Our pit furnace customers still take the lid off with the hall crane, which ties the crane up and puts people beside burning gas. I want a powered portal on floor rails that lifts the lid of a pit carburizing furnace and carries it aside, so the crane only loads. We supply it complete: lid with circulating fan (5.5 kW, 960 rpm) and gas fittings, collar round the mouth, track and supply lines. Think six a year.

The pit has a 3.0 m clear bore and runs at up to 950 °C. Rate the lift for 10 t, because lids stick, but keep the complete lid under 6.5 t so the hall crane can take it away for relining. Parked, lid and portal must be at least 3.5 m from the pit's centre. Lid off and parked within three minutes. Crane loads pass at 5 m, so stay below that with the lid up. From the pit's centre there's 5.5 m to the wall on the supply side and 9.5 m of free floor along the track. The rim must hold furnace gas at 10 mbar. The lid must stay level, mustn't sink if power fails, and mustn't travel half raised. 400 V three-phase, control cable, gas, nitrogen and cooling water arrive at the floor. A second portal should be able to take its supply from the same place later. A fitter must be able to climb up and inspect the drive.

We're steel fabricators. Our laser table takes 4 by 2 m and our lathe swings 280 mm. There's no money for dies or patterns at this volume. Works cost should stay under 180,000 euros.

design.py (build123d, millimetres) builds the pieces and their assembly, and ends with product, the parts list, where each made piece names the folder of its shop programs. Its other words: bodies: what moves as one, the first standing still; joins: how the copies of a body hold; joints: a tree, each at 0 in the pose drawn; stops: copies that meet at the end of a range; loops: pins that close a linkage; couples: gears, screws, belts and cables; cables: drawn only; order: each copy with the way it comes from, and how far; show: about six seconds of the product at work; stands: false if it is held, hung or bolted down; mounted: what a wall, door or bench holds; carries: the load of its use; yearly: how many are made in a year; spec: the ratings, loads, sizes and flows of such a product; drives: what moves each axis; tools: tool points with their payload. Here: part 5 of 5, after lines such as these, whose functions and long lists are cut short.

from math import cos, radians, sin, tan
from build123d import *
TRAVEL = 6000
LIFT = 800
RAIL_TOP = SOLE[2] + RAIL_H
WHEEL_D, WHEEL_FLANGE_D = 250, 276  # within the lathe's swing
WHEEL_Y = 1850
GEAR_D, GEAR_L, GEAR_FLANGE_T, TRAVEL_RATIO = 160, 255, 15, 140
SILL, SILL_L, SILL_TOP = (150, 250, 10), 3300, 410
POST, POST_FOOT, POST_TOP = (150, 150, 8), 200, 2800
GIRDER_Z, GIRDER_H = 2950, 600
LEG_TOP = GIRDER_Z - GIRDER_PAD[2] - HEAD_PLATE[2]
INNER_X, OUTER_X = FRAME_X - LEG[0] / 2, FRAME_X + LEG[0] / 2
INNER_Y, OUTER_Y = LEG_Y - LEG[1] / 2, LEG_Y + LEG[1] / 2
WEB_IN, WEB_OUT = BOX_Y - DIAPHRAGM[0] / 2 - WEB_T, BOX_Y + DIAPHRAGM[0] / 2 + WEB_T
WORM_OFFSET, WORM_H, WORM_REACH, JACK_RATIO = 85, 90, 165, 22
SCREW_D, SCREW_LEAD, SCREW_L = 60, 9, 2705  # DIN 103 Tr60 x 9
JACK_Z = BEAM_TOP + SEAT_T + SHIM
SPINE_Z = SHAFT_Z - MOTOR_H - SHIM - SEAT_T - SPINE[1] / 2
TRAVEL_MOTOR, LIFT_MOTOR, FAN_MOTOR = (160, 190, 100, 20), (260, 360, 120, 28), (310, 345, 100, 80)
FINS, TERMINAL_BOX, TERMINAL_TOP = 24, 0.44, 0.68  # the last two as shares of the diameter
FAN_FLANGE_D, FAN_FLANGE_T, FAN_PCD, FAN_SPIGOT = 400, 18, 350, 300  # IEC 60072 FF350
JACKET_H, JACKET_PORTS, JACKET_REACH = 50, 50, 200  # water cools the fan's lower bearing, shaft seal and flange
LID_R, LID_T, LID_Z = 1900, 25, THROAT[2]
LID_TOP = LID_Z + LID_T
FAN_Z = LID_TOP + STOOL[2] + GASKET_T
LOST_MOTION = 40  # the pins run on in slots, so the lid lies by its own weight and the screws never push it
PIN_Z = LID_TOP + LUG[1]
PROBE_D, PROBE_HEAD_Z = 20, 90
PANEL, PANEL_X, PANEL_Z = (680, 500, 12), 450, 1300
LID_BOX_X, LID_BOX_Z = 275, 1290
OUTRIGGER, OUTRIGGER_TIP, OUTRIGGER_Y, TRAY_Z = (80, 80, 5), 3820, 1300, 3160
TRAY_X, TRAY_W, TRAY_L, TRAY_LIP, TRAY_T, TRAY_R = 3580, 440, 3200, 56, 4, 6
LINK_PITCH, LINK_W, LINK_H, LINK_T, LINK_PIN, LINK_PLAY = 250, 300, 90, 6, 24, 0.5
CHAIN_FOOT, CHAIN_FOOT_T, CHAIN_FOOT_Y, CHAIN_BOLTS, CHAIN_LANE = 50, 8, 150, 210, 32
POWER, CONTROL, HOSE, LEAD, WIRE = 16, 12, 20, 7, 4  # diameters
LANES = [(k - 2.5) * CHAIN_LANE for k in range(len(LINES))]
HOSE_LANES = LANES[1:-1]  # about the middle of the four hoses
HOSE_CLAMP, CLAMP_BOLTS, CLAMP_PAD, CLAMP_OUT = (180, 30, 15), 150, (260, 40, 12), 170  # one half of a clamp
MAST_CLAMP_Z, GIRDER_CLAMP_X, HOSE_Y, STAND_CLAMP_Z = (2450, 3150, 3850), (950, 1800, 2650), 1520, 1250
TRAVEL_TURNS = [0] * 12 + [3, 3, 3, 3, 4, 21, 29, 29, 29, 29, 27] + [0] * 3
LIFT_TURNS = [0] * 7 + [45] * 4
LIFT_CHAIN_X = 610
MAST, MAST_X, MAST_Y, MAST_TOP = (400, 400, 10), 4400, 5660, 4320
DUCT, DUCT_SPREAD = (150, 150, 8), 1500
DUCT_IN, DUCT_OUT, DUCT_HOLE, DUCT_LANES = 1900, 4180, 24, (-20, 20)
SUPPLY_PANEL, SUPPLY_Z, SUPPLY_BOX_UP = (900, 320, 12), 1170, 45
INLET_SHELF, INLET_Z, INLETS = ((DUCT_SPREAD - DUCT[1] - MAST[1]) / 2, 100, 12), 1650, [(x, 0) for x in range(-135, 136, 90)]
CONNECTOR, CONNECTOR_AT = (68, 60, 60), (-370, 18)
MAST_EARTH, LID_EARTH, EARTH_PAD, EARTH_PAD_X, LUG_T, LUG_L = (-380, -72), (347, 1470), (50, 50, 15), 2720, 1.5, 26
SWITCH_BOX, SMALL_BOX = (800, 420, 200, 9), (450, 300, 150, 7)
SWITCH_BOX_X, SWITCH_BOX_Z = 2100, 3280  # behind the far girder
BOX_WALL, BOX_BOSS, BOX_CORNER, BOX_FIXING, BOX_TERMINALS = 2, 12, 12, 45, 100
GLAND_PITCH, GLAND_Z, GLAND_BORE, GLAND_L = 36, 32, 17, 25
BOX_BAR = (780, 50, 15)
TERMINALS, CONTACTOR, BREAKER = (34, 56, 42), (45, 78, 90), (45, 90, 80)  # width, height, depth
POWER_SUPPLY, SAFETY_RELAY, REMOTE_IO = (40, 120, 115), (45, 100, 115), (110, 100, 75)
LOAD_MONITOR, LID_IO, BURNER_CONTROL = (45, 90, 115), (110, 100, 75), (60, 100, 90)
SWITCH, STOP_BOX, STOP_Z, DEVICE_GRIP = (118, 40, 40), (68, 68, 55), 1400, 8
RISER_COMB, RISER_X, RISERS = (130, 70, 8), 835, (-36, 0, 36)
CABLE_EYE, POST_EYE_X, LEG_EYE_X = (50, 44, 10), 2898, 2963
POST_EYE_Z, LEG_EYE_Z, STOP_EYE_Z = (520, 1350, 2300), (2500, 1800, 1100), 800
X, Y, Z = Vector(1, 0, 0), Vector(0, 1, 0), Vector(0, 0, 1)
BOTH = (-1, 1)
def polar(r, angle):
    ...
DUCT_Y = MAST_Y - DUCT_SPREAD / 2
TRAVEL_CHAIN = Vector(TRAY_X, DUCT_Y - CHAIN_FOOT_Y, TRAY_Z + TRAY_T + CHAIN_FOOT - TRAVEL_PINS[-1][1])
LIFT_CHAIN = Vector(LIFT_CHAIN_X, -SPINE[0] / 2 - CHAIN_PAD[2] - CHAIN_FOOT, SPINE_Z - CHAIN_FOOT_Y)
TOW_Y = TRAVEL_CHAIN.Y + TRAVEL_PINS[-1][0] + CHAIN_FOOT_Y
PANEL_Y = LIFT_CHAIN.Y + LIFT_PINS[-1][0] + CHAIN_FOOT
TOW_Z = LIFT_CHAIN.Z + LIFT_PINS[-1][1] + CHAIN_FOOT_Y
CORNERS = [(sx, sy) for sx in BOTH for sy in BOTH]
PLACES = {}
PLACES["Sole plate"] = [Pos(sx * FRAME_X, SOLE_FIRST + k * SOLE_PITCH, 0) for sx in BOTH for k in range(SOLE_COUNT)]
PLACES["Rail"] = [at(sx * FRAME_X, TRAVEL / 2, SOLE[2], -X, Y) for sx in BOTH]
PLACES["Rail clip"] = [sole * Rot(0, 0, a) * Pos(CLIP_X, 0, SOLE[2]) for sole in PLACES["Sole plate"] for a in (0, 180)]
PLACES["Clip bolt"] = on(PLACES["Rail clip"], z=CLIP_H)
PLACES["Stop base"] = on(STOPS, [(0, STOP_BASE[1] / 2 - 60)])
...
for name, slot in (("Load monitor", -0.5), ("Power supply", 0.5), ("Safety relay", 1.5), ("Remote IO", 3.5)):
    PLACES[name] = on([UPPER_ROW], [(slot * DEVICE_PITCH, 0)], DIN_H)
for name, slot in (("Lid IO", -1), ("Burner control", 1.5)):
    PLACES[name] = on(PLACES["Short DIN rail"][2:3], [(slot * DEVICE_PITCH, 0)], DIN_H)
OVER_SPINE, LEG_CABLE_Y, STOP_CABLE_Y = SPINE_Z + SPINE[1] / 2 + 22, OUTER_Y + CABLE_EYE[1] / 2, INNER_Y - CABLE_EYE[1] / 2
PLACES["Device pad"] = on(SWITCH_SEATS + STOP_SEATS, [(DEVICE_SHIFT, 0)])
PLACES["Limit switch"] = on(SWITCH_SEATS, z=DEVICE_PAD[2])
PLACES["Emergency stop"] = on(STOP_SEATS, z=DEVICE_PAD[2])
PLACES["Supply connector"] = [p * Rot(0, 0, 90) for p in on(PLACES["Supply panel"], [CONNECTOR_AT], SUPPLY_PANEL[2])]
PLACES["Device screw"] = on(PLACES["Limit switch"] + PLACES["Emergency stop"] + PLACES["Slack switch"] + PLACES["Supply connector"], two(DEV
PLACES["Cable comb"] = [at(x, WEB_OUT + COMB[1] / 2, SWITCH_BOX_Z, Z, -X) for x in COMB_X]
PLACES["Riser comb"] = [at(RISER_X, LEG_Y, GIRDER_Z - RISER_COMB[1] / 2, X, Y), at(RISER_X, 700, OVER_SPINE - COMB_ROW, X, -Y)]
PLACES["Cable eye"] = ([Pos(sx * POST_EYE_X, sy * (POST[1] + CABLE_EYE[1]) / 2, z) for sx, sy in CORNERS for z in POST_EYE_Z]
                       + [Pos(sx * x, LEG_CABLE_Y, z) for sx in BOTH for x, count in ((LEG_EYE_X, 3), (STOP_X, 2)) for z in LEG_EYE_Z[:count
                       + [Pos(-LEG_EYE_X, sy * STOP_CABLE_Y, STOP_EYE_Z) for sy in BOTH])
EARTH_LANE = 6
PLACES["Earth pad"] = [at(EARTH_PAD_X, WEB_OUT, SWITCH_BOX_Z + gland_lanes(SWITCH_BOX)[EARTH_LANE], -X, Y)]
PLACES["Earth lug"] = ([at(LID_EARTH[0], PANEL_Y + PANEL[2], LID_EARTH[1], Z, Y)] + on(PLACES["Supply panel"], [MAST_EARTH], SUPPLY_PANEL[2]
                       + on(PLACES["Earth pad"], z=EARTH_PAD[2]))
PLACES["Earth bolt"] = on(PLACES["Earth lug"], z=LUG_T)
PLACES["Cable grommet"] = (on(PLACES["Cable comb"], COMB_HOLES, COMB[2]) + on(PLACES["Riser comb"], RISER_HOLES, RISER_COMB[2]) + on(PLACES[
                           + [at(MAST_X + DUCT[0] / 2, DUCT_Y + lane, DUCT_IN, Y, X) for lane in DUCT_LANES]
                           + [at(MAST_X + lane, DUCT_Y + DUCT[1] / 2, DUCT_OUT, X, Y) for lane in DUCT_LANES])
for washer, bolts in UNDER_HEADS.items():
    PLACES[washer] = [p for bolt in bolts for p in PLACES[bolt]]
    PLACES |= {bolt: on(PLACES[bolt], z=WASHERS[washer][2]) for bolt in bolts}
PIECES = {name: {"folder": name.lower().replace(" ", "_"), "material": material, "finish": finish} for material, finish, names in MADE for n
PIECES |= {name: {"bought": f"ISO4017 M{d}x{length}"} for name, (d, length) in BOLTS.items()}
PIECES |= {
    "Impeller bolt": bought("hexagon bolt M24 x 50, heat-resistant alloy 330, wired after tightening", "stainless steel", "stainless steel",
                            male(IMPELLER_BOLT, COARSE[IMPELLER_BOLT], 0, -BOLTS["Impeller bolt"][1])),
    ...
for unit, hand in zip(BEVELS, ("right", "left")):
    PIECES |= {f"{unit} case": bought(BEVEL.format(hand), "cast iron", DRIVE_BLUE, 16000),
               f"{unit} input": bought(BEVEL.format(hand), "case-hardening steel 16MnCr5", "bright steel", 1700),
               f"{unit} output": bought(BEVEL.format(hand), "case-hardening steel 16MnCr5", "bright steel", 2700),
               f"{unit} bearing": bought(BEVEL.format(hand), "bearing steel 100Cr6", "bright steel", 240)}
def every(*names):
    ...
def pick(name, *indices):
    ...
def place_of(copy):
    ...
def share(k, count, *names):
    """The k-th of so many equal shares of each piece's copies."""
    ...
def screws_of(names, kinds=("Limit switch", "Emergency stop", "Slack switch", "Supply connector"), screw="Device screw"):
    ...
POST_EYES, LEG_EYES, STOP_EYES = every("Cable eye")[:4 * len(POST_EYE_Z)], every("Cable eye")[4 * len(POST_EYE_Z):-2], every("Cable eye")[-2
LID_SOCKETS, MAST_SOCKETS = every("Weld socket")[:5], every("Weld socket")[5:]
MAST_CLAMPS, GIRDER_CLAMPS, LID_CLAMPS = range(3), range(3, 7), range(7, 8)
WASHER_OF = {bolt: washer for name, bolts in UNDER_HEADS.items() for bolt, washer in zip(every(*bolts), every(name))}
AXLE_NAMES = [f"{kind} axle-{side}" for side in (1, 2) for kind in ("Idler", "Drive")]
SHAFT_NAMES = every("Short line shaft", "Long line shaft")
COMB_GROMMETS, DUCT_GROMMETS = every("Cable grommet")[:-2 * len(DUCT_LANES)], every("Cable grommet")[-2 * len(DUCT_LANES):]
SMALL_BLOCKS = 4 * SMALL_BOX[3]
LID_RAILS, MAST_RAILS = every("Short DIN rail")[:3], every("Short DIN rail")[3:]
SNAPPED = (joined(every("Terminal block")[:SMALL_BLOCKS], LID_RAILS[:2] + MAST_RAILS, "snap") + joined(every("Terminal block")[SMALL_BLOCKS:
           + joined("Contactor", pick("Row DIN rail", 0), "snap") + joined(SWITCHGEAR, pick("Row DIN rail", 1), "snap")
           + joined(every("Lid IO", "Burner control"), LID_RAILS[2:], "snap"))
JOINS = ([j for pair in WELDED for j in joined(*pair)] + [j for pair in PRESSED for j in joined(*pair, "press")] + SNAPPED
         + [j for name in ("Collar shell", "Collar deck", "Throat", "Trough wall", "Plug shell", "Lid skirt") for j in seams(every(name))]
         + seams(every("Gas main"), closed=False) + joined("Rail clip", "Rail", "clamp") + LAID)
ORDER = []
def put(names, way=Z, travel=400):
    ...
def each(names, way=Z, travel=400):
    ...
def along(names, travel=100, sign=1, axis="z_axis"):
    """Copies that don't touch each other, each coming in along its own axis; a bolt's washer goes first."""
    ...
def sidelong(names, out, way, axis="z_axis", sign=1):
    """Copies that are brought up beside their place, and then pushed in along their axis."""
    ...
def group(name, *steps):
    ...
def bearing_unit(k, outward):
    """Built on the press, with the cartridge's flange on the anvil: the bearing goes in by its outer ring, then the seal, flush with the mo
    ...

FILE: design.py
def side_frame(k):
    inward = X * -BOTH[k]
    mine = lambda *names: share(k, 2, *names)
    housings = [group(f"wheel housing {c + 1}", put(pick("Housing roof", c)), put(share(c, 4, "Wheel cheek"), -Z), *along(pick("Buffer plate", c))) for c in (2 * k, 2 * k + 1)]
    pads = mine("Knee pad")[0::2] + pick("Device pad", *range(4 * k, 4 * k + 4), 8 + k) + (pick("Bracket pad", 1, 3) if k else every("Ladder pad")[:6] + pick("Device pad", 10))
    devices = mine("Limit switch") + every("Emergency stop")[k::2]
    weldment = group(f"side frame {k + 1}", put(mine("Sill")), put(housings[0], -Y), put(housings[1], Y), put(mine("Diagonal")), put(mine("Half diagonal"), inward),
                     put(mine("Side tie")), put(mine("Leg"), inward), put(mine("Leg gusset"), inward), put(mine("Guide post"), inward), put(mine("Head plate", "Post cap")), *along(pads),
                     put(POST_EYES[6 * k:6 * k + 3] + STOP_EYES[1:] * (1 - k), -Y, 100), put(POST_EYES[6 * k + 3:6 * k + 6] + LEG_EYES[5 * k:5 * k + 5] + STOP_EYES[:1] * (1 - k), Y, 100))
    steps = [put(weldment)]
    # A sleeve through each cartridge's open bore presses the inner ring onto its journal, with the anvil on the axle's other end: no force passes the rollers.
    for c in (2 * k, 2 * k + 1):
        ends = ((2 * c, -inward), (2 * c + 1, inward))
        wheel_set = group(f"wheel set {c + 1}", put([AXLE_NAMES[c]]), put(pick("Wheel key", c) + mine("Gearbox key") * (c % 2)),
                          put(pick("Wheel", c), inward), put(pick("Axle spacer", c), inward, 200))
        steps += [put(wheel_set, -Z), *along(share(c, 4, "Cartridge shim"), 200), *[put(bearing_unit(end, way), way, 200) for end, way in ends]]
    return group(f"bogie {k + 1}", *steps, *along(mine("Cartridge cover")), *along(mine("Cartridge bolt", "Grease nipple", "Buffer")),
                 put(mine("Travel gear case", "Travel gear output", "Travel motor", "Travel stator", "Travel rotor", "Travel brake", "Travel motor bearing"), inward, 200),
                 *along(mine("Gearmotor bolt") + devices), *along(screws_of(devices)))


def girder(k):
    mine = lambda *names: share(k, 2, *names)
    pads = pick("Knee pad", 2 * k + 1, 2 * k + 5) + pick("Beam pad", k, k + 2) + pick("Bracket pad", 2 * k) + (every("Box bar") if k else pick("Ladder pad", 6, 7))
    ledger = group(f"ledger {k + 1}", put(mine("Ledger")), *along(mine("Ledger cap")))
    return group(f"girder {k + 1}", put(mine("Bottom flange")), put(mine("Flange end")),
                 *each(share(2 * k, 4, "Long web", "Short web"), Z, 700), put(mine("Diaphragm"), Y * BOTH[k]),
                 *each(share(2 * k + 1, 4, "Long web", "Short web"), Y * BOTH[k]), put(mine("Top flange")), *along(mine("Girder cap"), 400, axis="x_axis"),
                 put(ledger, Y * -BOTH[k]), put(mine("Girder pad"), -Z), *along(pads),
                 *[put(every("Cable comb", "Earth pad"), Y), put(pick("Riser comb", 0) + pick("Clamp pad", *GIRDER_CLAMPS), -Z)] * k)


def lift_frame():
    weldment = group("lift frame", put(every("Spine")), put(pick("Cross beam", 0), -X), put(pick("Cross beam", 2), X), *along(every("Beam plate"), sign=-1),
                     put(pick("Cross beam", 1, 3)), put(every("Jack seat", "Gearbox seat", "Motor seat", "Guard post")), put(pick("Chain pad", 1), -Y), put(pick("Riser comb", 1)))
    shafts = [group(f"line shaft {k + 1}", put([name]), *along(share(k, 6, "Shaft key")),
                    *[put(share(2 * k + end, 12, "Coupling", "Coupling spider"), place_of(name).z_axis.direction * s, 100) for end, s in enumerate(BOTH)],
                    *along(pick("Set screw", 4 * k + 1, 4 * k + 2), 30)) for k, name in enumerate(SHAFT_NAMES)]
    steps = [put(weldment), put(every("Motor shim", "Gearbox shim", "Jack shim")), put(every("Lift motor", "Lift stator", "Lift rotor", "Lift brake", "Lift motor bearing")),
             *[put(every(name)[k::2], Y * sy, 100) for name in ("Motor washer", "Motor nut") for k, sy in enumerate(BOTH)], *along(every("Motor bolt"))]
    for k, sx in enumerate(BOTH):
        steps += [put(shafts[k], X * sx, 100), *along(pick("Set screw", 4 * k), 30),
                  put(every(*[f"{BEVELS[k]} {part}" for part in ("case", "input", "output", "bearing")]), X * sx), *along(share(k, 2, "Bevel bolt") + pick("Set screw", 4 * k + 3))]
    for k, (sx, sy) in enumerate(CORNERS):
        steps += [put(shafts[k + 2], Y * sy, 100), *along(pick("Set screw", 4 * k + 8), 30),
                  {"put": share(k, 4, "Jack housing", "Jack nut", "Jack worm", "Jack screw", "Jack thrust bearing", "Jack worm bearing"), "path": [[0, 50 * sy, 0], [0, 0, SCREW_L]]},
                  *along(share(k, 4, "Jack bolt") + pick("Set screw", 4 * k + 11))]
    return group("lift", *steps, put(every(*GUARDS)), *along(every("Guard bolt"), 40), put(every("Hanger nut"), -Z), put(every("Rod end"), -Z))


def rail_screws_of(rails):
    return screws_of(rails, DIN_RAILS, "DIN rail screw")


def wired_box(k, name, rails):
    way = place_of(name).z_axis.direction
    return [{"put": [name], "path": [list(way * 100), [0, 0, 600]]}, *along(share(k, 3, "Box bolt"), 250), put(rails, way, 300), *along(rail_screws_of(rails), 250),
            put([device for device, rail, _ in SNAPPED if rail in rails], way, 300), *along([name.replace("box", "box cover")]), *along(share(k, 3, "Cover screw"))]


def clamp_parts(clamps, *names):
    return [copy for k in clamps for copy in share(k, len(CLAMPS), *names)]

def lid():
    main = group("gas main", *each(every("Gas main")), *along(every("Main cap")), put(every("Lance"), -Z, 100))
    weldment = group("lid shell", *each(every("Lid plate")), put(every("Lid hub", "Shaft sleeve"), -Z), put(every("Lid rib"), -Z), *each(every("Plug shell", "Lid floor", "Lid skirt"), -Z, 600),
                     put(every("Nozzle")), put(every("Lining anchor"), -Z), *each(every("Lid rim")),
                     put(every("Lifting lug", "Slack post", "Fan stool", "Arm pad", "Saddle", "Valve socket", "Stand post") + LID_SOCKETS),
                     put(every("Exhaust"), Z, 800), put(main, Z, 1500), *[sidelong([half], 120, Z * 1100, "y_axis") for half in every("Lance collar")], put(every("Stand panel"), -Y, 100),
                     *along(every("Stand cap", "Exhaust orifice") + pick("Clamp pad", *LID_CLAMPS)), *along(every("Burner cup")))
    return group("lid", put(weldment), put(every("Lining", "Module yoke"), -Z, 500), put(every("Fan gasket")),
                 put(every("Fan motor", "Fan stator", "Fan rotor", "Fan motor bearing"), Z, 1000), *along(every("Fan bolt")), put(every("Impeller"), -Z), *along(every("Impeller bolt")),
                 put(every("Pressure valve", "Vent stack")), put(every("Thermocouple", "Oxygen probe"), Z, 800), {"put": every("Igniter"), "path": [[0, 0, 20], [0, -100, 0], [0, 0, 400]]},
                 *along(every("Purge valve") + pick("Gas valve", 0), 40), *wired_box(0, "Junction box-1", LID_RAILS))


def guide_arm(k):
    mine = lambda *names: share(k, 2, *names)
    # The roller seats are bored in this small weldment, while it still goes on the mill.
    head = group(f"roller head {k + 1}", put(mine("Roller plate")), *along(mine("Roller pad")))
    weldment = group(f"guide arm {k + 1}", put(mine("Arm foot")), put(mine("Guide arm")), put(head, X * BOTH[k], 100), *along(mine("Arm cap")))
    return group(f"guide {k + 1}", put(weldment), *along(mine("Slide pad", "Switch flag")), *along(mine("Pad screw", "Flag bolt"), 200),
                 *[put(share(r, 8, "Roller stud", "Guide roller"), X * BOTH[k], 200) for r in range(4 * k, 4 * k + 4)], *along(mine("Roller nut")))


def ladder():
    return group("ladder", put(pick("Stile", 0)), put(every("Rung"), Y, 100), put(pick("Stile", 1), Y, 100), put(every("Ladder stay", "Foot stay"), X, 100),
                 *along(every("Top stay"), 60, -1), *along(every("Ladder plate"), 50, -1), *along(every("Stile cap"), 200))


def tray():
    return group("tray", put(every("Tray")), put(every("Outrigger") + pick("Chain pad", 2), -Z), put(every("Tray strut"), -Z), put(every("Bracket plate"), -X),
                 *along(every("Outrigger cap")), put(every("Tray nose"), -Y))


def mast():
    return group("mast", put(every("Mast base")), put(every("Mast", "Duct post")), put(every("Mast cap")), put(every("Mast arm"), -X), put(every("Mast brace"), -Y),
                 put(every("Mast head")), put(pick("Chain pad", 0)), put(every("Supply panel", "Inlet shelf") + pick("Clamp pad", *MAST_CLAMPS), X),
                 *along(every("Mast head cap", "Mast arm cap") + MAST_SOCKETS, 200))


def collar():
    return group("collar", *each(every("Collar shell")), *each(every("Collar hoop", "Collar deck"), Z, 500), *each(every("Throat", "Trough wall"), Z, 700), put(every("Oil pipe"), Z, 700))


CHAIN_COPIES = {"travel": ["Chain fixed end-1", *every("Chain link")[:len(TRAVEL_TURNS) - 1], "Chain moving end-1"],
                "lift": ["Chain fixed end-2", *every("Chain link")[len(TRAVEL_TURNS) - 1:], "Chain moving end-2"]}
ON_SITE = [
    put(collar()), put(every("Mouth lining"), Z, 700), put(every("Seal rope")), put(every("Seal oil")),
    put(every("Sole plate", "Stop base")), put(every("Stop face")), put(every("Stop rib")),
    put(every("Rail")), put(every("Rail clip"), Z, 100), *along(every("Clip bolt")), put(every("Floor cam")), put(lid(), Z, 800), put(side_frame(0)), put(side_frame(1)),
    put(guide_arm(0), Z, 2400), put(guide_arm(1), Z, 2400), *along(every("Arm bolt")), put(girder(0)), put(girder(1)), *along(every("Head bolt")),
    *[put(group(f"knee {k + 1}", put(pick("Knee brace", k)), *along(share(k, 4, "Knee plate"), sign=-1)), Y * sy) for k, (sx, sy) in enumerate(CORNERS)],
    *[put(share(k, 4, "Knee shim"), Y * sy) for k, (sx, sy) in enumerate(CORNERS)],
    *along(every("Knee bolt")), put(lift_frame(), Z, 3000), *[put(share(k, 2, "Beam shim"), X * sx, 500) for k, sx in enumerate(BOTH)],
    *[sidelong(share(k, 4, name), 300, Z * -600) for k in range(4) for name in ("Beam washer", "Beam bolt")],
    *[sidelong([pin], 200, Z * 1200, sign=-1) for pin in every("Hanger pin")], *along(every("Circlip"), 60), *along(every("Slack switch")), *along(screws_of(every("Slack switch"))),
    put(ladder(), -X, 600), *along(every("Ladder bolt"), 40), put(tray(), X, 200), *along(every("Bracket bolt")), put(mast()),
    *[{"put": [link], "in_place": "threaded"} for chain in CHAIN_COPIES.values() for link in chain], *along(every("Chain bolt", "Tray bolt")),
    *wired_box(1, "Junction box-2", MAST_RAILS), *wired_box(2, "Switch box-1", every("Long DIN rail", "Row DIN rail")),
    *along(every("Beacon", "Supply connector") + pick("Gas valve", 1)), *along(screws_of(every("Supply connector")) + every("Hose union", "Cable grommet"), 40),
    *along(every("Hose clamp")[0::2], sign=-1), *along(every("Hose clamp")[1::2]), *along(every("Clamp bolt")),
    *along(every("Earth lug")), *along(every("Earth bolt")),
]

# ======================================================================== Bodies and joints
# The floor holds these by resin anchors and grout, and the collar by the furnace under it; none of that is drawn
FIXED = every("Sole plate", "Stop base", "Floor cam", "Collar shell", "Throat", "Mast base")
BODIES = {
    "ground": FIXED + every("Rail", "Rail clip", "Clip bolt", "Stop face", "Stop rib", "Collar hoop", "Collar deck", "Trough wall", "Oil pipe", "Mouth lining", "Seal rope",
                            "Seal oil", "Mast", "Mast cap", "Duct post", "Mast head", "Mast head cap", "Mast arm", "Mast arm cap", "Mast brace", "Supply panel",
                            "Inlet shelf", "Hose union", "Supply connector", "Beacon")
    + DUCT_GROMMETS + screws_of(every("Supply connector")) + MAST_SOCKETS + clamp_parts(MAST_CLAMPS, "Clamp pad", "Hose clamp", "Clamp bolt")
    + pick("Chain pad", 0) + pick("Chain fixed end", 0) + pick("Chain bolt", 0, 1) + MAST_RAILS + rail_screws_of(MAST_RAILS)
    + share(1, 2, "Gas valve", "Junction box", "Junction box cover") + share(1, 3, "Box bolt", "Cover screw", "Earth lug", "Earth bolt")
    + every("Terminal block")[SMALL_BLOCKS // 2:SMALL_BLOCKS],
    "hangers": every("Jack screw", "Rod end", "Hanger nut", "Hanger pin", "Circlip"),
    "lid": every("Lid plate", "Lid floor", "Lid rim", "Lid hub", "Lid rib", "Plug shell", "Lid skirt", "Lining", "Lining anchor", "Module yoke", "Nozzle", "Shaft sleeve",
                 "Lifting lug", "Slack post", "Slack switch", "Fan stool", "Fan motor", "Fan stator", "Fan motor bearing", "Fan bolt", "Gas main", "Saddle", "Lance",
                 "Lance collar", "Main cap", "Purge valve", "Exhaust", "Burner cup", "Valve socket", "Pressure valve", "Vent stack", "Thermocouple", "Oxygen probe",
                 "Stand post", "Stand panel", "Arm pad", "Arm foot", "Arm bolt", "Guide arm", "Roller plate", "Roller stud", "Slide pad", "Pad screw", "Switch flag",
                 "Fan gasket", "Exhaust orifice", "Igniter", "Stand cap", "Arm cap", "Roller pad", "Roller nut", "Flag bolt", "Lid IO", "Burner control")
    + [WASHER_OF[bolt] for bolt in every("Fan bolt", "Arm bolt", "Flag bolt")] + screws_of(every("Slack switch")) + clamp_parts(LID_CLAMPS, "Clamp pad", "Hose clamp", "Clamp bolt")
    + LID_SOCKETS + pick("Chain moving end", 1) + pick("Chain bolt", 4, 5) + LID_RAILS + rail_screws_of(LID_RAILS)
    + share(0, 2, "Gas valve", "Junction box", "Junction box cover") + share(0, 3, "Box bolt", "Cover screw", "Earth lug", "Earth bolt")
    + every("Terminal block")[:SMALL_BLOCKS // 2],
}
# "after" is an interlock: the travel contactors pull in only while the raised switch is made. The portal stands on its rails by its weight.
# The lid rises once the pins have taken up their lost motion, and hangs on them until something bears it.
JOINTS = [{"name": "travel", "type": "slide", "on": "ground", "moves": "portal", "at": [0, 0, RAIL_TOP], "axis": [0, 1, 0], "range": [0, TRAVEL], "after": {"lift": LIFT}, "lifts_off": True},
          {"name": "lift", "type": "slide", "on": "portal", "moves": "hangers", "at": [0, 0, JACK_Z], "axis": [0, 0, 1], "range": [0, LIFT], "after": {"lost motion": 0}},
          {"name": "lost motion", "type": "slide", "on": "hangers", "moves": "lid", "at": [0, 0, PIN_Z], "axis": [0, 0, 1], "range": [0, LOST_MOTION], "holds_by": "load"}]
SLOT_ENDS = [{"joint": "lost motion", "at": end, "between": ["Lifting lug-1", "Hanger pin-1"]} for end in (0, LOST_MOTION)]
COUPLES, LOOPS = [], []


def hinge(name, parent, members, axis, **more):
    BODIES[name] = members
    JOINTS.append({"name": name, "type": "hinge", "on": parent, "moves": name, "at": list(place_of(members[0]).position), "axis": list(axis), **more})


def couple(follows, drive, between, **how):
    COUPLES.append({"follows": follows, "drive": drive, "between": between, **how})


for k in range(4):
    side = k // 2
    hinge(f"wheel {k + 1}", "portal", share(k, 4, "Wheel", "Wheel key", "Axle spacer", "Wheel bearing inner") + [AXLE_NAMES[k]]
          + share(side, 2, "Gearbox key", "Travel gear output") * (k % 2), X)
    couple(f"wheel {k + 1}", "travel", pick("Wheel", k) + pick("Rail", side), friction=True, ratio=-1 / radians(WHEEL_D / 2))
    hinge(f"jack nut {k + 1}", "portal", pick("Jack nut", k), Z)
    couple(f"jack nut {k + 1}", "lift", share(k, 4, "Jack nut", "Jack screw"), ratio=-360 / SCREW_LEAD, unit=True)
hinge("lift motor", "portal", every("Lift rotor", "Short line shaft", "Left bevel input", "Bevel input") + share(0, 3, "Shaft key", "Coupling", "Coupling spider", "Set screw"), X)
for k, sx in enumerate(BOTH):
    hinge(f"travel motor {k + 1}", "portal", pick("Travel rotor", k), X)
    couple(f"travel motor {k + 1}", f"wheel {2 * k + 2}", share(k, 2, "Travel rotor", "Travel gear output"), ratio=TRAVEL_RATIO, unit=True)
    hinge(f"cross shaft {k + 1}", "portal", every(f"{BEVELS[k]} output") + share(k, 2, "Long line shaft", "Jack worm")
          + share(k + 1, 3, "Shaft key", "Coupling", "Coupling spider", "Set screw"), Y * sx)
couple("cross shaft 1", "jack nut 1", ["Jack worm-1", "Jack nut-1"], ratio=JACK_RATIO, unit=True)
couple("lift motor", "cross shaft 1", ["Left bevel input-1", "Left bevel output-1"], ratio=1, unit=True)
couple("cross shaft 2", "lift motor", ["Bevel output-1", "Bevel input-1"], ratio=1, unit=True)
# A guide roller turns only while the lid leans on it.
for k in range(8):
    hinge(f"guide roller {k + 1}", "lid", pick("Guide roller", k), X)
hinge("fan", "lid", every("Fan rotor", "Impeller", "Impeller bolt"), Z)

TURNS, BACK_BEND = {"travel": TRAVEL_TURNS, "lift": LIFT_TURNS}, 5
for (axis, turns), start, end in zip(TURNS.items(), ("ground", "portal"), ("portal", "lid")):
    for k, turn in enumerate(turns[:-1]):
        hinge(f"{axis} chain {k + 1}", f"{axis} chain {k}" if k else start, [CHAIN_COPIES[axis][k + 1]], X, range=[-BACK_BEND - turn, max(turns) + 1 - turn], limp=True)
    LOOPS.append({"between": [f"{axis} chain {len(turns) - 1}", end], "at": list(CHAINS[axis][-1].position), "axis": [1, 0, 0]})
ELSEWHERE = {copy for members in BODIES.values() for copy in members}
BODIES["portal"] = [copy for copy in every(*PLACES) if copy not in ELSEWHERE]


def move(axis, way, seconds):
    """The chain's bend moves on by one link for two pitches of way; the links next to its fixed end hang free."""
    whole, part = divmod(way / (2 * LINK_PITCH), 1)
    turns = TURNS[axis]
    now = turns[int(whole):] + [0] * (int(whole) + 1)
    bends = {f"{axis} chain {k + 1}": round(now[k] * (1 - part) + now[k + 1] * part - turns[k], 2) for k in range(FREE_LINKS[axis], len(turns) - 1)}
    return {"move": {axis: way, "lost motion": 0, **bends}, "seconds": seconds, "steady": True}


FREE_LINKS, SHOW_TRAVEL, STRIDE = {"travel": 4, "lift": 5}, 4000, 2 * LINK_PITCH
SHOW = [{"move": {"fan": -720, "lost motion": 0}, "seconds": 0.4}, move("lift", STRIDE, 0.75), move("lift", LIFT, 0.45),
        *[move("travel", way, 0.25) for way in (*range(STRIDE, SHOW_TRAVEL, STRIDE), *range(SHOW_TRAVEL, -1, -STRIDE))],
        move("lift", STRIDE, 0.45), move("lift", 0, 0.75)]

# ======================================================================== Cables
CABLES = []


def run(body, d, *corners):
    """Straight lengths between corners, each rounded to 3.5 diameters."""
    corners = [Vector(c) for c in corners]
    ways = [(b - a).normalized() for a, b in zip(corners, corners[1:])]
    points = [(corners[0], ways[0])]
    for corner, before, after in zip(corners[1:], ways, ways[1:]):
        setback = max(3.5 * d * tan(radians(before.get_angle(after)) / 2), d)
        points += [(corner - before * setback, before), (corner + after * setback, after)]
    return [[body, [round(v, 1) for v in p], [round(v, 4) for v in way]] for p, way in points + [(corners[-1], ways[-1])]]


def in_chain(axis, lane):
    return [[f"{axis} chain {k + 1}", [round(v, 1) for v in (pin * Pos(lane, LINK_PITCH / 2, 0)).position], [round(v, 4) for v in pin.y_axis.direction]]
            for k, pin in enumerate(CHAINS[axis][:-1])]


def cable(d, *lengths):
    CABLES.append({"d": d, "finish": "stainless steel" if d == HOSE else "black rubber", "through": [point for length in lengths for point in length]})


def gland(place, box, end, lane, out):
    """From a terminal straight out through its gland, to a point so far beyond the box."""
    return [(place * Pos(end * x, lane * GLAND_PITCH, GLAND_Z)).position for x in (box[0] / 2 - BOX_TERMINALS + TERMINALS[1] / 2, box[0] / 2 + out)]


def behind_girder(lane, x):
    """From the switch box along the far girder to x."""
    return gland(MAIN_BOX, SWITCH_BOX, 1 if x < SWITCH_BOX_X else -1, lane - 4, abs(x - SWITCH_BOX_X) - SWITCH_BOX[0] / 2)


def point(copy, x, y, z):
    return (place_of(copy) * Pos(x, y, z)).position


def down_the_leg(x):
    return [(x, LANE_Y, LEG_TOP - 50), (x, LEG_CABLE_Y, LEG_TOP - 200)]


def up_the_duct(lane):
    return [(MAST_X + 190, DUCT_Y + lane, DUCT_IN), (MAST_X - 20, DUCT_Y + lane, DUCT_IN), (MAST_X + lane, DUCT_Y - 20, DUCT_OUT), (MAST_X + lane, DUCT_Y + 160 + lane, DUCT_OUT)]

def up_into(valve, z):
    """From a level above the lid up into a valve's hose tail."""
    tip, lead_in = (point(valve, 0, 0, reach) for reach in (130, 215))
    return [(lead_in.X, lead_in.Y, z), lead_in, tip]


LANE_Y, UNDER_Z, RISER_Y = WEB_OUT + BOX_BAR[2] + GLAND_Z, GIRDER_Z - BOX_BAR[2] - GLAND_Z, INNER_Y - 90
ON_TRAY, OVER_STAND, ON_LID, HOSES_ON_LID = TRAY_Z + TRAY_T + CHAIN_FOOT, PANEL_Z + 310, LID_TOP + 12, LID_TOP + 36
STAND_Y, CHAIN_EXIT_Z, JACKET_Z = PANEL_Y - CHAIN_FOOT, TOW_Z - 45, FAN_Z + FAN_FLANGE_T + JACKET_H / 2
# With the lid raised, the lift chain's loop hangs just over the lid plate: water hoses and probe leads pass it on the fan's side
BESIDE_LOOP_X, PAST_LOOP_Y = LIFT_CHAIN_X - 330, LIFT_CHAIN.Y - 125
for k, d in enumerate((POWER, CONTROL)):
    lane, duct, riser_x = LANES[-1 - k], up_the_duct(DUCT_LANES[k]), RISER_X + RISERS[1 - k]
    x, y, entry = TRAY_X + lane, TOW_Y + 130 + 90 * k, behind_girder(7 + k, OUTER_X + 50)[::-1]
    cable(d, run("ground", d, *gland(SUPPLY_BOX, SMALL_BOX, 1, 2 - k, 120), *duct, (x, duct[-1][1], TRAVEL_CHAIN.Z), (x, DUCT_Y, TRAVEL_CHAIN.Z)),
          in_chain("travel", lane), run("portal", d, (x, TOW_Y, ON_TRAY), (x, y, ON_TRAY), (x, y, entry[0].Z), *entry))
    x, target = LIFT_CHAIN_X + lane, gland(LID_BOX, SMALL_BOX, 1, k - 1, 230 - 70 * k)[::-1]
    dodge = [(target[0].X + 120, STAND_Y - 30, target[0].Z), (target[0].X, STAND_Y - 30, target[0].Z), target[0] - Z * 100, target[1]] if k else target
    cable(d, run("portal", d, *behind_girder(1 + k, riser_x), (riser_x, LANE_Y, UNDER_Z), (riser_x, RISER_Y, UNDER_Z), (riser_x, RISER_Y, OVER_SPINE),
                 (riser_x, 450, OVER_SPINE), (x, 120, OVER_SPINE), (x, LIFT_CHAIN.Y, OVER_SPINE), (x, LIFT_CHAIN.Y, SPINE_Z - 20)),
          in_chain("lift", lane), run("lid", d, (x, STAND_Y, CHAIN_EXIT_Z), (x, STAND_Y, target[0].Z), *dodge))

# Gas, nitrogen, water in and water back run in the open, in split clamps; each hose comes made up and tested.
for k, (lane, inlet_fitting) in enumerate(zip(HOSE_LANES, pick("Gas valve", 1) + every("Hose union"))):
    start, mast_y, low = point(inlet_fitting, 0, 0, 50 if k else 130), DUCT_Y + DUCT[1] / 2 + CLAMP_OUT + lane, GIRDER_Z - HOSE_RISE
    x, lift_x, back = TRAY_X + LANES[3 - k], LIFT_CHAIN_X + LANES[3 - k], STAND_BACK + HOSE_RISE
    if k == 0:
        target = [(lift_x, back, HOSES_ON_LID), (800, back, HOSES_ON_LID), *up_into("Gas valve-1", HOSES_ON_LID)]
    elif k == 1:
        target = [(lift_x, back, HOSES_ON_LID), (0, back, HOSES_ON_LID), (-330, 220, HOSES_ON_LID), (-330, -320, HOSES_ON_LID), *up_into("Purge valve-1", HOSES_ON_LID)]
    else:
        port, y = (2.5 - k) * JACKET_PORTS, JACKET_REACH + 70 + lane
        target = [(lift_x, back, JACKET_Z), (BESIDE_LOOP_X, y, JACKET_Z), (port, y, JACKET_Z), (port, JACKET_REACH, JACKET_Z)]
    cable(HOSE, run("ground", HOSE, start, (MAST_X, start.Y, INLET_Z + 280), (MAST_X, mast_y, MAST_CLAMP_Z[0] - 120), (MAST_X, mast_y, MAST_CLAMP_Z[-1] + 150),
                    (x, mast_y + 60, TRAVEL_CHAIN.Z), (x, DUCT_Y, TRAVEL_CHAIN.Z)), in_chain("travel", LANES[3 - k]),
          run("portal", HOSE, (x, TOW_Y, ON_TRAY), (x, TOW_Y + 400, ON_TRAY), (x, TOW_Y + 400, low), (x, HOSE_Y + lane, low), (lift_x, HOSE_Y + lane, low),
              (lift_x, RISER_Y - 40, low), (lift_x, 160, OVER_SPINE), (lift_x, LIFT_CHAIN.Y, OVER_SPINE), (lift_x, LIFT_CHAIN.Y, SPINE_Z - 20)), in_chain("lift", LANES[3 - k]),
          run("lid", HOSE, (lift_x, STAND_Y, CHAIN_EXIT_Z), (lift_x, STAND_Y, OVER_STAND), (lift_x, back, OVER_STAND), *target))

MOTOR_RISER, MOTOR_ENTRY = RISER_X + RISERS[2], point("Lift motor-1", 160, -TERMINAL_BOX * LIFT_MOTOR[0] / 2, LIFT_MOTOR[1] / 2)
cable(POWER, run("portal", POWER, *behind_girder(0, MOTOR_RISER), (MOTOR_RISER, LANE_Y, UNDER_Z), (MOTOR_RISER, RISER_Y, UNDER_Z), (MOTOR_RISER, RISER_Y, OVER_SPINE),
                 (MOTOR_RISER, 620, OVER_SPINE), (MOTOR_RISER, 450, SPINE_Z), (MOTOR_RISER, MOTOR_ENTRY.Y, SPINE_Z), (0, MOTOR_ENTRY.Y, SPINE_Z), MOTOR_ENTRY))
for k, sx in enumerate(BOTH):
    first = 3 * (sx < 0)
    for n, name in enumerate(share(k, 2, "Limit switch")):
        top, x, z = point(name, SWITCH[0] / 2, 0, SWITCH[2] / 2), sx * (INNER_X - 40 + 10 * n), POST_TOP + 20 + 12 * n
        dx, dy = polar(0.6 * LEAD, (60, 60, -60, 180)[n])
        down = (sx * (POST_EYE_X + dx), ((POST[1] + CABLE_EYE[1]) / 2 + dy) * (1 if top.Y > 0 else -1))
        last = [(*down, SILL_TOP - 30), (top.X, top.Y, SILL_TOP - 30)] if n < 2 else [(*down, top.Z + 220), (top.X, top.Y, top.Z + 100)]
        cable(LEAD, run("portal", LEAD, *behind_girder(first + n, x), (x, LANE_Y, z), (x, down[1], z), (*down, POST_TOP - 200), *last, top))
    x, top = sx * LEG_EYE_X, point(f"Travel motor-{k + 1}", TERMINAL_TOP * TRAVEL_MOTOR[0], 0, TRAVEL_MOTOR[1] / 2)
    cable(CONTROL, run("portal", CONTROL, *behind_girder(first + 4, x), *down_the_leg(x), (x, LEG_CABLE_Y, SILL_TOP + 15),
                       (x, WHEEL_Y, SILL_TOP + 15), (top.X, WHEEL_Y, SILL_TOP + 15), top))
    top = point(f"Emergency stop-{k + 1}", STOP_BOX[0] / 2, 0, STOP_BOX[2] / 2)
    cable(LEAD, run("portal", LEAD, *behind_girder(first + 5, top.X), *down_the_leg(top.X), (top.X, LEG_CABLE_Y, top.Z + 250), top + Z * 80, top))
FAR_STOP, LADDER_STOP = (point(name, -STOP_BOX[0] / 2, 0, STOP_BOX[2] / 2) for name in pick("Emergency stop", 0, 2))
SILL_LANE, ROUND_LEG = -INNER_X - 12, STOP_Z - 200
cable(LEAD, run("portal", LEAD, FAR_STOP, (FAR_STOP.X, FAR_STOP.Y, ROUND_LEG), (20 - INNER_X, FAR_STOP.Y, ROUND_LEG), (20 - INNER_X, STOP_CABLE_Y, ROUND_LEG),
                (-LEG_EYE_X, STOP_CABLE_Y, ROUND_LEG), (-LEG_EYE_X, STOP_CABLE_Y, STOP_EYE_Z - 100), (SILL_LANE, STOP_CABLE_Y, SILL_TOP + 5),
                (SILL_LANE, -STOP_CABLE_Y, SILL_TOP + 5), (-LEG_EYE_X, -STOP_CABLE_Y, STOP_EYE_Z - 100), (-LEG_EYE_X, -STOP_CABLE_Y, ROUND_LEG), LADDER_STOP - Z * 60, LADDER_STOP))

FAN_ENTRY = point("Fan motor-1", 185, TERMINAL_BOX * FAN_MOTOR[0] / 2, FAN_MOTOR[1] / 2)
BOX_BOTTOM = LID_BOX_Z - SMALL_BOX[0] / 2
cable(POWER, run("lid", POWER, *gland(LID_BOX, SMALL_BOX, -1, 2, BOX_BOTTOM - FAN_ENTRY.Z), FAN_ENTRY + Y * 100, FAN_ENTRY))
for k, name in enumerate(every("Thermocouple", "Oxygen probe")):
    beside = point(name, -90, 0, PROBE_HEAD_Z)
    cable(LEAD, run("lid", LEAD, *gland(LID_BOX, SMALL_BOX, -1, 1 - k, BOX_BOTTOM - ON_LID), (BESIDE_LOOP_X + 30 * k, PAST_LOOP_Y + 20 * k, ON_LID),
                    (beside.X, beside.Y, ON_LID), beside, point(name, -35, 0, PROBE_HEAD_Z)))
# On each side, from the box to the far slack switch and on to the near one, as (radius, angle) on the lid
SLACK_WAYS = [([(1100, 110), (1500, 110)], [(1700, 135), (1660, 142), (1330, 165), (1330, 180), (1330, 195)]),
              ([(1100, 30), (1560, 30)], [(1660, 40), (1660, 25), (1330, 12), (1330, 0), (1330, -15), (1660, -38), (1700, -45)])]
for k, sx in enumerate(BOTH):
    near, far = share(k, 2, "Slack switch")
    ends = [[point(name, 20 - SWITCH[0] / 2, y, SWITCH[2] + out) for out in (0, 70)] for name, y in ((far, 10), (far, -10), (near, 0))]
    there, onward = ([(*polar(r, a), ON_LID) for r, a in way] for way in SLACK_WAYS[k])
    cable(LEAD, run("lid", LEAD, *gland(LID_BOX, SMALL_BOX, -1, -3 * sx, BOX_BOTTOM - ON_LID), *there, *ends[0][::-1]))
    cable(LEAD, run("lid", LEAD, *ends[1], *onward, *ends[2][::-1]))
START, COIL = gland(LID_BOX, SMALL_BOX, 1, -3, 130), point("Gas valve-1", 90, 0, 55)
cable(LEAD, run("lid", LEAD, *START, START[1] + Y * 170, (800, START[1].Y + 170, START[1].Z), (COIL.X, COIL.Y, COIL.Z + 80), COIL))
START, COIL = gland(SUPPLY_BOX, SMALL_BOX, 1, -1, 200), point("Gas valve-2", 90, 0, 55)
cable(LEAD, run("ground", LEAD, *START, COIL + X * 60, COIL))
INLET = point("Beacon-1", 46, 0, 65)
cable(LEAD, run("ground", LEAD, *gland(SUPPLY_BOX, SMALL_BOX, -1, 2, 45), INLET + Z * 25, INLET))
# Igniter, flame rod and purge valve
SPARK, FLAME_ROD, COIL = point("Igniter-1", -15, 0, 55), point("Igniter-1", -15, 0, 80), point("Purge valve-1", 90, 0, 55)
for k, last in enumerate(([SPARK - X * 60, SPARK], [FLAME_ROD - X * 85, FLAME_ROD], [COIL + (0, 130, 50), COIL + Z * 50, COIL])):
    start, x = gland(LID_BOX, SMALL_BOX, 1, 3 - k, 70 + 15 * k), 100 - 15 * k
    cable(LEAD, run("lid", LEAD, *start, (x, start[1].Y, start[1].Z), (x, start[1].Y, ON_LID), (x - 360, 200, ON_LID), (x - 360, -300, ON_LID),
                    (last[0].X, last[0].Y, ON_LID + 2 * LEAD), *last))
EARTHS = [[point(lug, x, 0, LEAD / 2 + 0.5) for x in (LUG_L + 40, LUG_L)] for lug in every("Earth lug")]
START = gland(LID_BOX, SMALL_BOX, 1, -2, 70)
cable(LEAD, run("lid", LEAD, *START, START[1] + Y * 70, *EARTHS[0]))
cable(LEAD, run("ground", LEAD, *gland(SUPPLY_BOX, SMALL_BOX, -1, -2, 50), *EARTHS[1]))
cable(LEAD, run("portal", LEAD, *behind_girder(EARTH_LANE, EARTH_PAD_X - 170), *EARTHS[2]))


def clamp_of(copy, end):
    """A screw terminal of a device on a DIN rail."""
    size = {"Terminal block": TERMINALS, "Contactor": CONTACTOR, "Motor breaker": BREAKER, "Power supply": POWER_SUPPLY, "Safety relay": SAFETY_RELAY,
            "Remote IO": REMOTE_IO, "Load monitor": LOAD_MONITOR, "Lid IO": LID_IO, "Burner control": BURNER_CONTROL}[copy.rpartition("-")[0]]
    return point(copy, 0, end * (size[1] / 2 - 8), size[2] - 14)


def small_terminal(box, end, lane):
    """In the junction box on the lid (0) or on the mast (1), at its lower (-1) or upper end."""
    return clamp_of(f"Terminal block-{(2 * box + (end > 0)) * SMALL_BOX[3] + SMALL_BOX[3] // 2 + lane + 1}", end)


def terminal(side, lane):
    return clamp_of(f"Terminal block-{SMALL_BLOCKS + 1 + lane + SWITCH_BOX[3] * (side < 0)}", -side)


def inlet(kind, n=1):
    return clamp_of(f"{kind}-{n}", 1)


def outlet(kind, n=1):
    return clamp_of(f"{kind}-{n}", -1)


K, Q = "Contactor", "Motor breaker"
WIRING = [(terminal(1, 7), inlet(K, 1)), (outlet(K, 1), inlet(K, 2)), *[(outlet(K, 2), inlet(*to)) for to in ((K, 3), (K, 4), (Q, 3), (Q, 4))],
          *[(outlet(K, way), inlet(Q, speed)) for way in (3, 4) for speed in (1, 2)],
          *[(outlet(Q, q), inlet(K, n)) for q, n in ((1, 5), (2, 6), (2, 10), (4, 9))],
          (outlet(Q, 3), inlet("Load monitor")), *[(outlet("Load monitor"), to) for to in (inlet(K, 7), inlet(K, 8), inlet("Safety relay"))],
          *[(outlet(K, n), terminal(*to)) for n in (5, 6, 10) for to in ((1, 4), (-1, 7))], *[(outlet(K, n), terminal(-1, lane)) for n, lane in ((7, 0), (8, 0), (9, 1))],
          (terminal(1, 7), inlet("Power supply")), *[(outlet("Power supply"), to) for to in (inlet("Safety relay"), inlet("Remote IO"), terminal(-1, 2))],
          *[(terminal(*to), inlet("Safety relay")) for to in ((1, 5), (-1, 8), (-1, 6), (-1, 2))],
          *[(outlet("Safety relay"), to) for to in (inlet(K, 1), inlet(K, 2), terminal(-1, 2), terminal(1, 8))],
          *[(terminal(side, lane), inlet("Remote IO")) for side, lanes in ((1, (0, 1, 2, 3, 4, 8)), (-1, (2, 3, 4, 5, 7))) for lane in lanes],
          *[(outlet("Remote IO"), inlet(K, n)) for n in range(3, 11)], *[(outlet("Remote IO"), outlet(Q, q)) for q in range(1, 5)],
          (terminal(1, 7), terminal(1, EARTH_LANE)), (terminal(1, EARTH_LANE), terminal(-1, 1)),
          *[(outlet(K, n), inlet(K, n + 1)) for n in (3, 5, 7)], *[(outlet(K, n), inlet("Safety relay")) for n in (7, 8)]]
LID_WIRING = [*[(small_terminal(0, -1, 2), small_terminal(0, 1, lane)) for lane in (-1, -2)], *[(small_terminal(0, -1, lane), inlet("Lid IO")) for lane in range(-2, 2)],
              *[(small_terminal(0, 1, 0), to) for to in (outlet("Lid IO"), inlet("Burner control"), small_terminal(0, -1, -3), small_terminal(0, -1, 3))],
              *[(outlet("Lid IO"), to) for to in (inlet("Burner control"), small_terminal(0, 1, 1))],
              *[(outlet("Burner control"), small_terminal(0, 1, lane)) for lane in (3, 2, -3)]]
MAST_WIRING = [(small_terminal(1, -1, a), small_terminal(1, 1, b)) for a, b in ((1, 2), (0, 1), (2, 1), (0, -1), (-2, 2))]
for body, box, height, wires in (("portal", MAIN_BOX, 150, WIRING), ("lid", LID_BOX, 118, LID_WIRING), ("ground", SUPPLY_BOX, 95, MAST_WIRING)):
    out = box.z_axis.direction
    for k, (a, b) in enumerate(wires):
        front = box.position.dot(out) + height + 5 * (k % (9 if box is MAIN_BOX else 6))
        cable(WIRE, run(body, WIRE, a, *[p + out * (front - p.dot(out)) for p in (a, b)], b))
for lane, d in enumerate((CONTROL, POWER)):
    cable(d, run("ground", d, *gland(SUPPLY_BOX, SMALL_BOX, -1, lane, SUPPLY_BOX_UP - SMALL_BOX[0] / 2 - CONNECTOR_AT[0] - CONNECTOR[1] / 2)))

product = {
    "name": "Travelling lid portal of a pit furnace",
    "yearly": 6,
    "pieces": PIECES,
    "bodies": BODIES,
    "joins": JOINS,
    "joints": JOINTS,
    "stops": SLOT_ENDS,
    "couples": COUPLES,
    "loops": LOOPS,
    # Travel: two motors of 5.1 N m x 140 x 0.9 on wheels of 250. Lift: 49.4 N m x 22 on a lead of 9, at 24 % through worms and threads.
    "drives": [{"joint": "travel", "by": ["Travel stator-1", "Travel rotor-1"], "rated": 10300, "peak": 20000, "speed": 131, "brake": True},
               {"joint": "lift", "by": ["Lift stator-1", "Lift rotor-1"], "rated": 180000, "peak": 360000, "speed": 9.9, "brake": True},
               {"joint": "fan", "by": ["Fan stator-1", "Fan rotor-1"], "rated": 55, "peak": 110, "speed": 5760}],
    "tools": [{"on": "Lid hub-1", "at": [0, 0, LID_Z], "payload_kg": 10000}],
    "carries": [{"on": ["Lid hub-1"], "newtons": 98000}, {"on": ["Rung-5"], "newtons": 1500}],
    # 400 V 3-phase: isolator and 35 A fuses in the floor cabinet (left out) > connector and junction box on the mast > 4G6 through the travel chain
    #   > switch box > line contactors 1 and 2 in series.
    #   Travel motors, 2 x 2 A: contactors 3, 4 (out, back) > breakers 1, 2 > contactors 5, 6 (slow, fast); their brakes, at either speed: breaker 2 > contactor 10.
    #     A 12G1.5 goes down each far leg: 3 slow, 3 fast, 2 brake, 2 for the motor's own thermal contacts (an input each), earth, 1 spare.
    #   Lift motor with its brake, 15 A: breaker 3 > load monitor, set 25 % over the lid's weight > contactors 7, 8 (up, down) > 4G6 along the cross beam.
    #   Fan, 12 A: breaker 4 > contactor 9 > 4G6 through the lift chain > junction box on the lid. Each brake's rectifier sits in its motor's terminal box.
    #   Earth: a core in each power cable, and a lead from each box to a bolt of its own on mast, portal and lid.
    # 24 V DC, 5 A (4 A at most are drawn): fused power supply > safety relay, remote module, and the lid's box.
    #   Remote module, 14 of 16 outputs: the coils of contactors 3 to 10, the resets of the breakers and the safety relay, and the release, so that no trip needs a climb.
    #   Of contactors 3 and 4, 5 and 6, 7 and 8, each coil is fed through a break contact of the other.
    #   8 limit switches, a lead each. Right sill: stop at both ends; left sill: slow down. Right post: seated, raised; left post: heaters off, overtravel.
    #   Lowering runs on for half a second after the seated switch, which leaves the pins 5 slack in their slots.
    #   Safety relay: opened by the three emergency stops, the overtravel switch, the load monitor and the four slack switches, which are the lower final limit
    #     at any height. It drops the line contactors, so the brakes close, and cuts the feed of both gas valves and the purge valve.
    #   Release: on only while a key at the floor cabinet is held, with the gas kept shut. It feeds the relay's slack input through a make contact of contactor 7 (up)
    #     and its overtravel input through one of contactor 8 (down), so the lift can only move off its limit. Emergency stops and load monitor are never bridged.
    # Control cable to the floor cabinet, 6 cores: the bus, and two safety contacts in series with the mast's gas valve. That valve and the beacon take 24 V from there.
    # Control cable to the lid, 10 cores: bus 2, 24 V 2, valve feed from the safety relay 2, slack switches 4.
    #   Lid module: three thermocouples on compensating leads, oxygen probe, flame signal; outputs to purge valve and burner control.
    #   Burner control: igniter, flame rod on a lead of its own, and the lid's gas valve, which it shuts if the burn-off goes out.
    # Gas: socket under the inlet shelf > valve > braided hose > valve > ring main > eight lances > furnace > exhaust orifice > burner cup, where it is burnt off.
    # Nitrogen: socket > hose > purge valve, which opens on any loss of power > the ring main's other end. Water, 5 l/min: socket > hose > fan jacket > hose > socket.
    "cables": CABLES,
    "order": ORDER + ON_SITE,
    "show": SHOW,
    "stands": False,
    "mounted": FIXED,
    "spec": {"grams": 18300000, "volts": 400, "watts": 14600,
             "flows": [{"of": "gas", "bar": 0.1, "in": list(point("Gas valve-1", 0, 0, 125)), "out": list(point("Lance-1", 0, 0, 5)), "bore": 12}]},
}
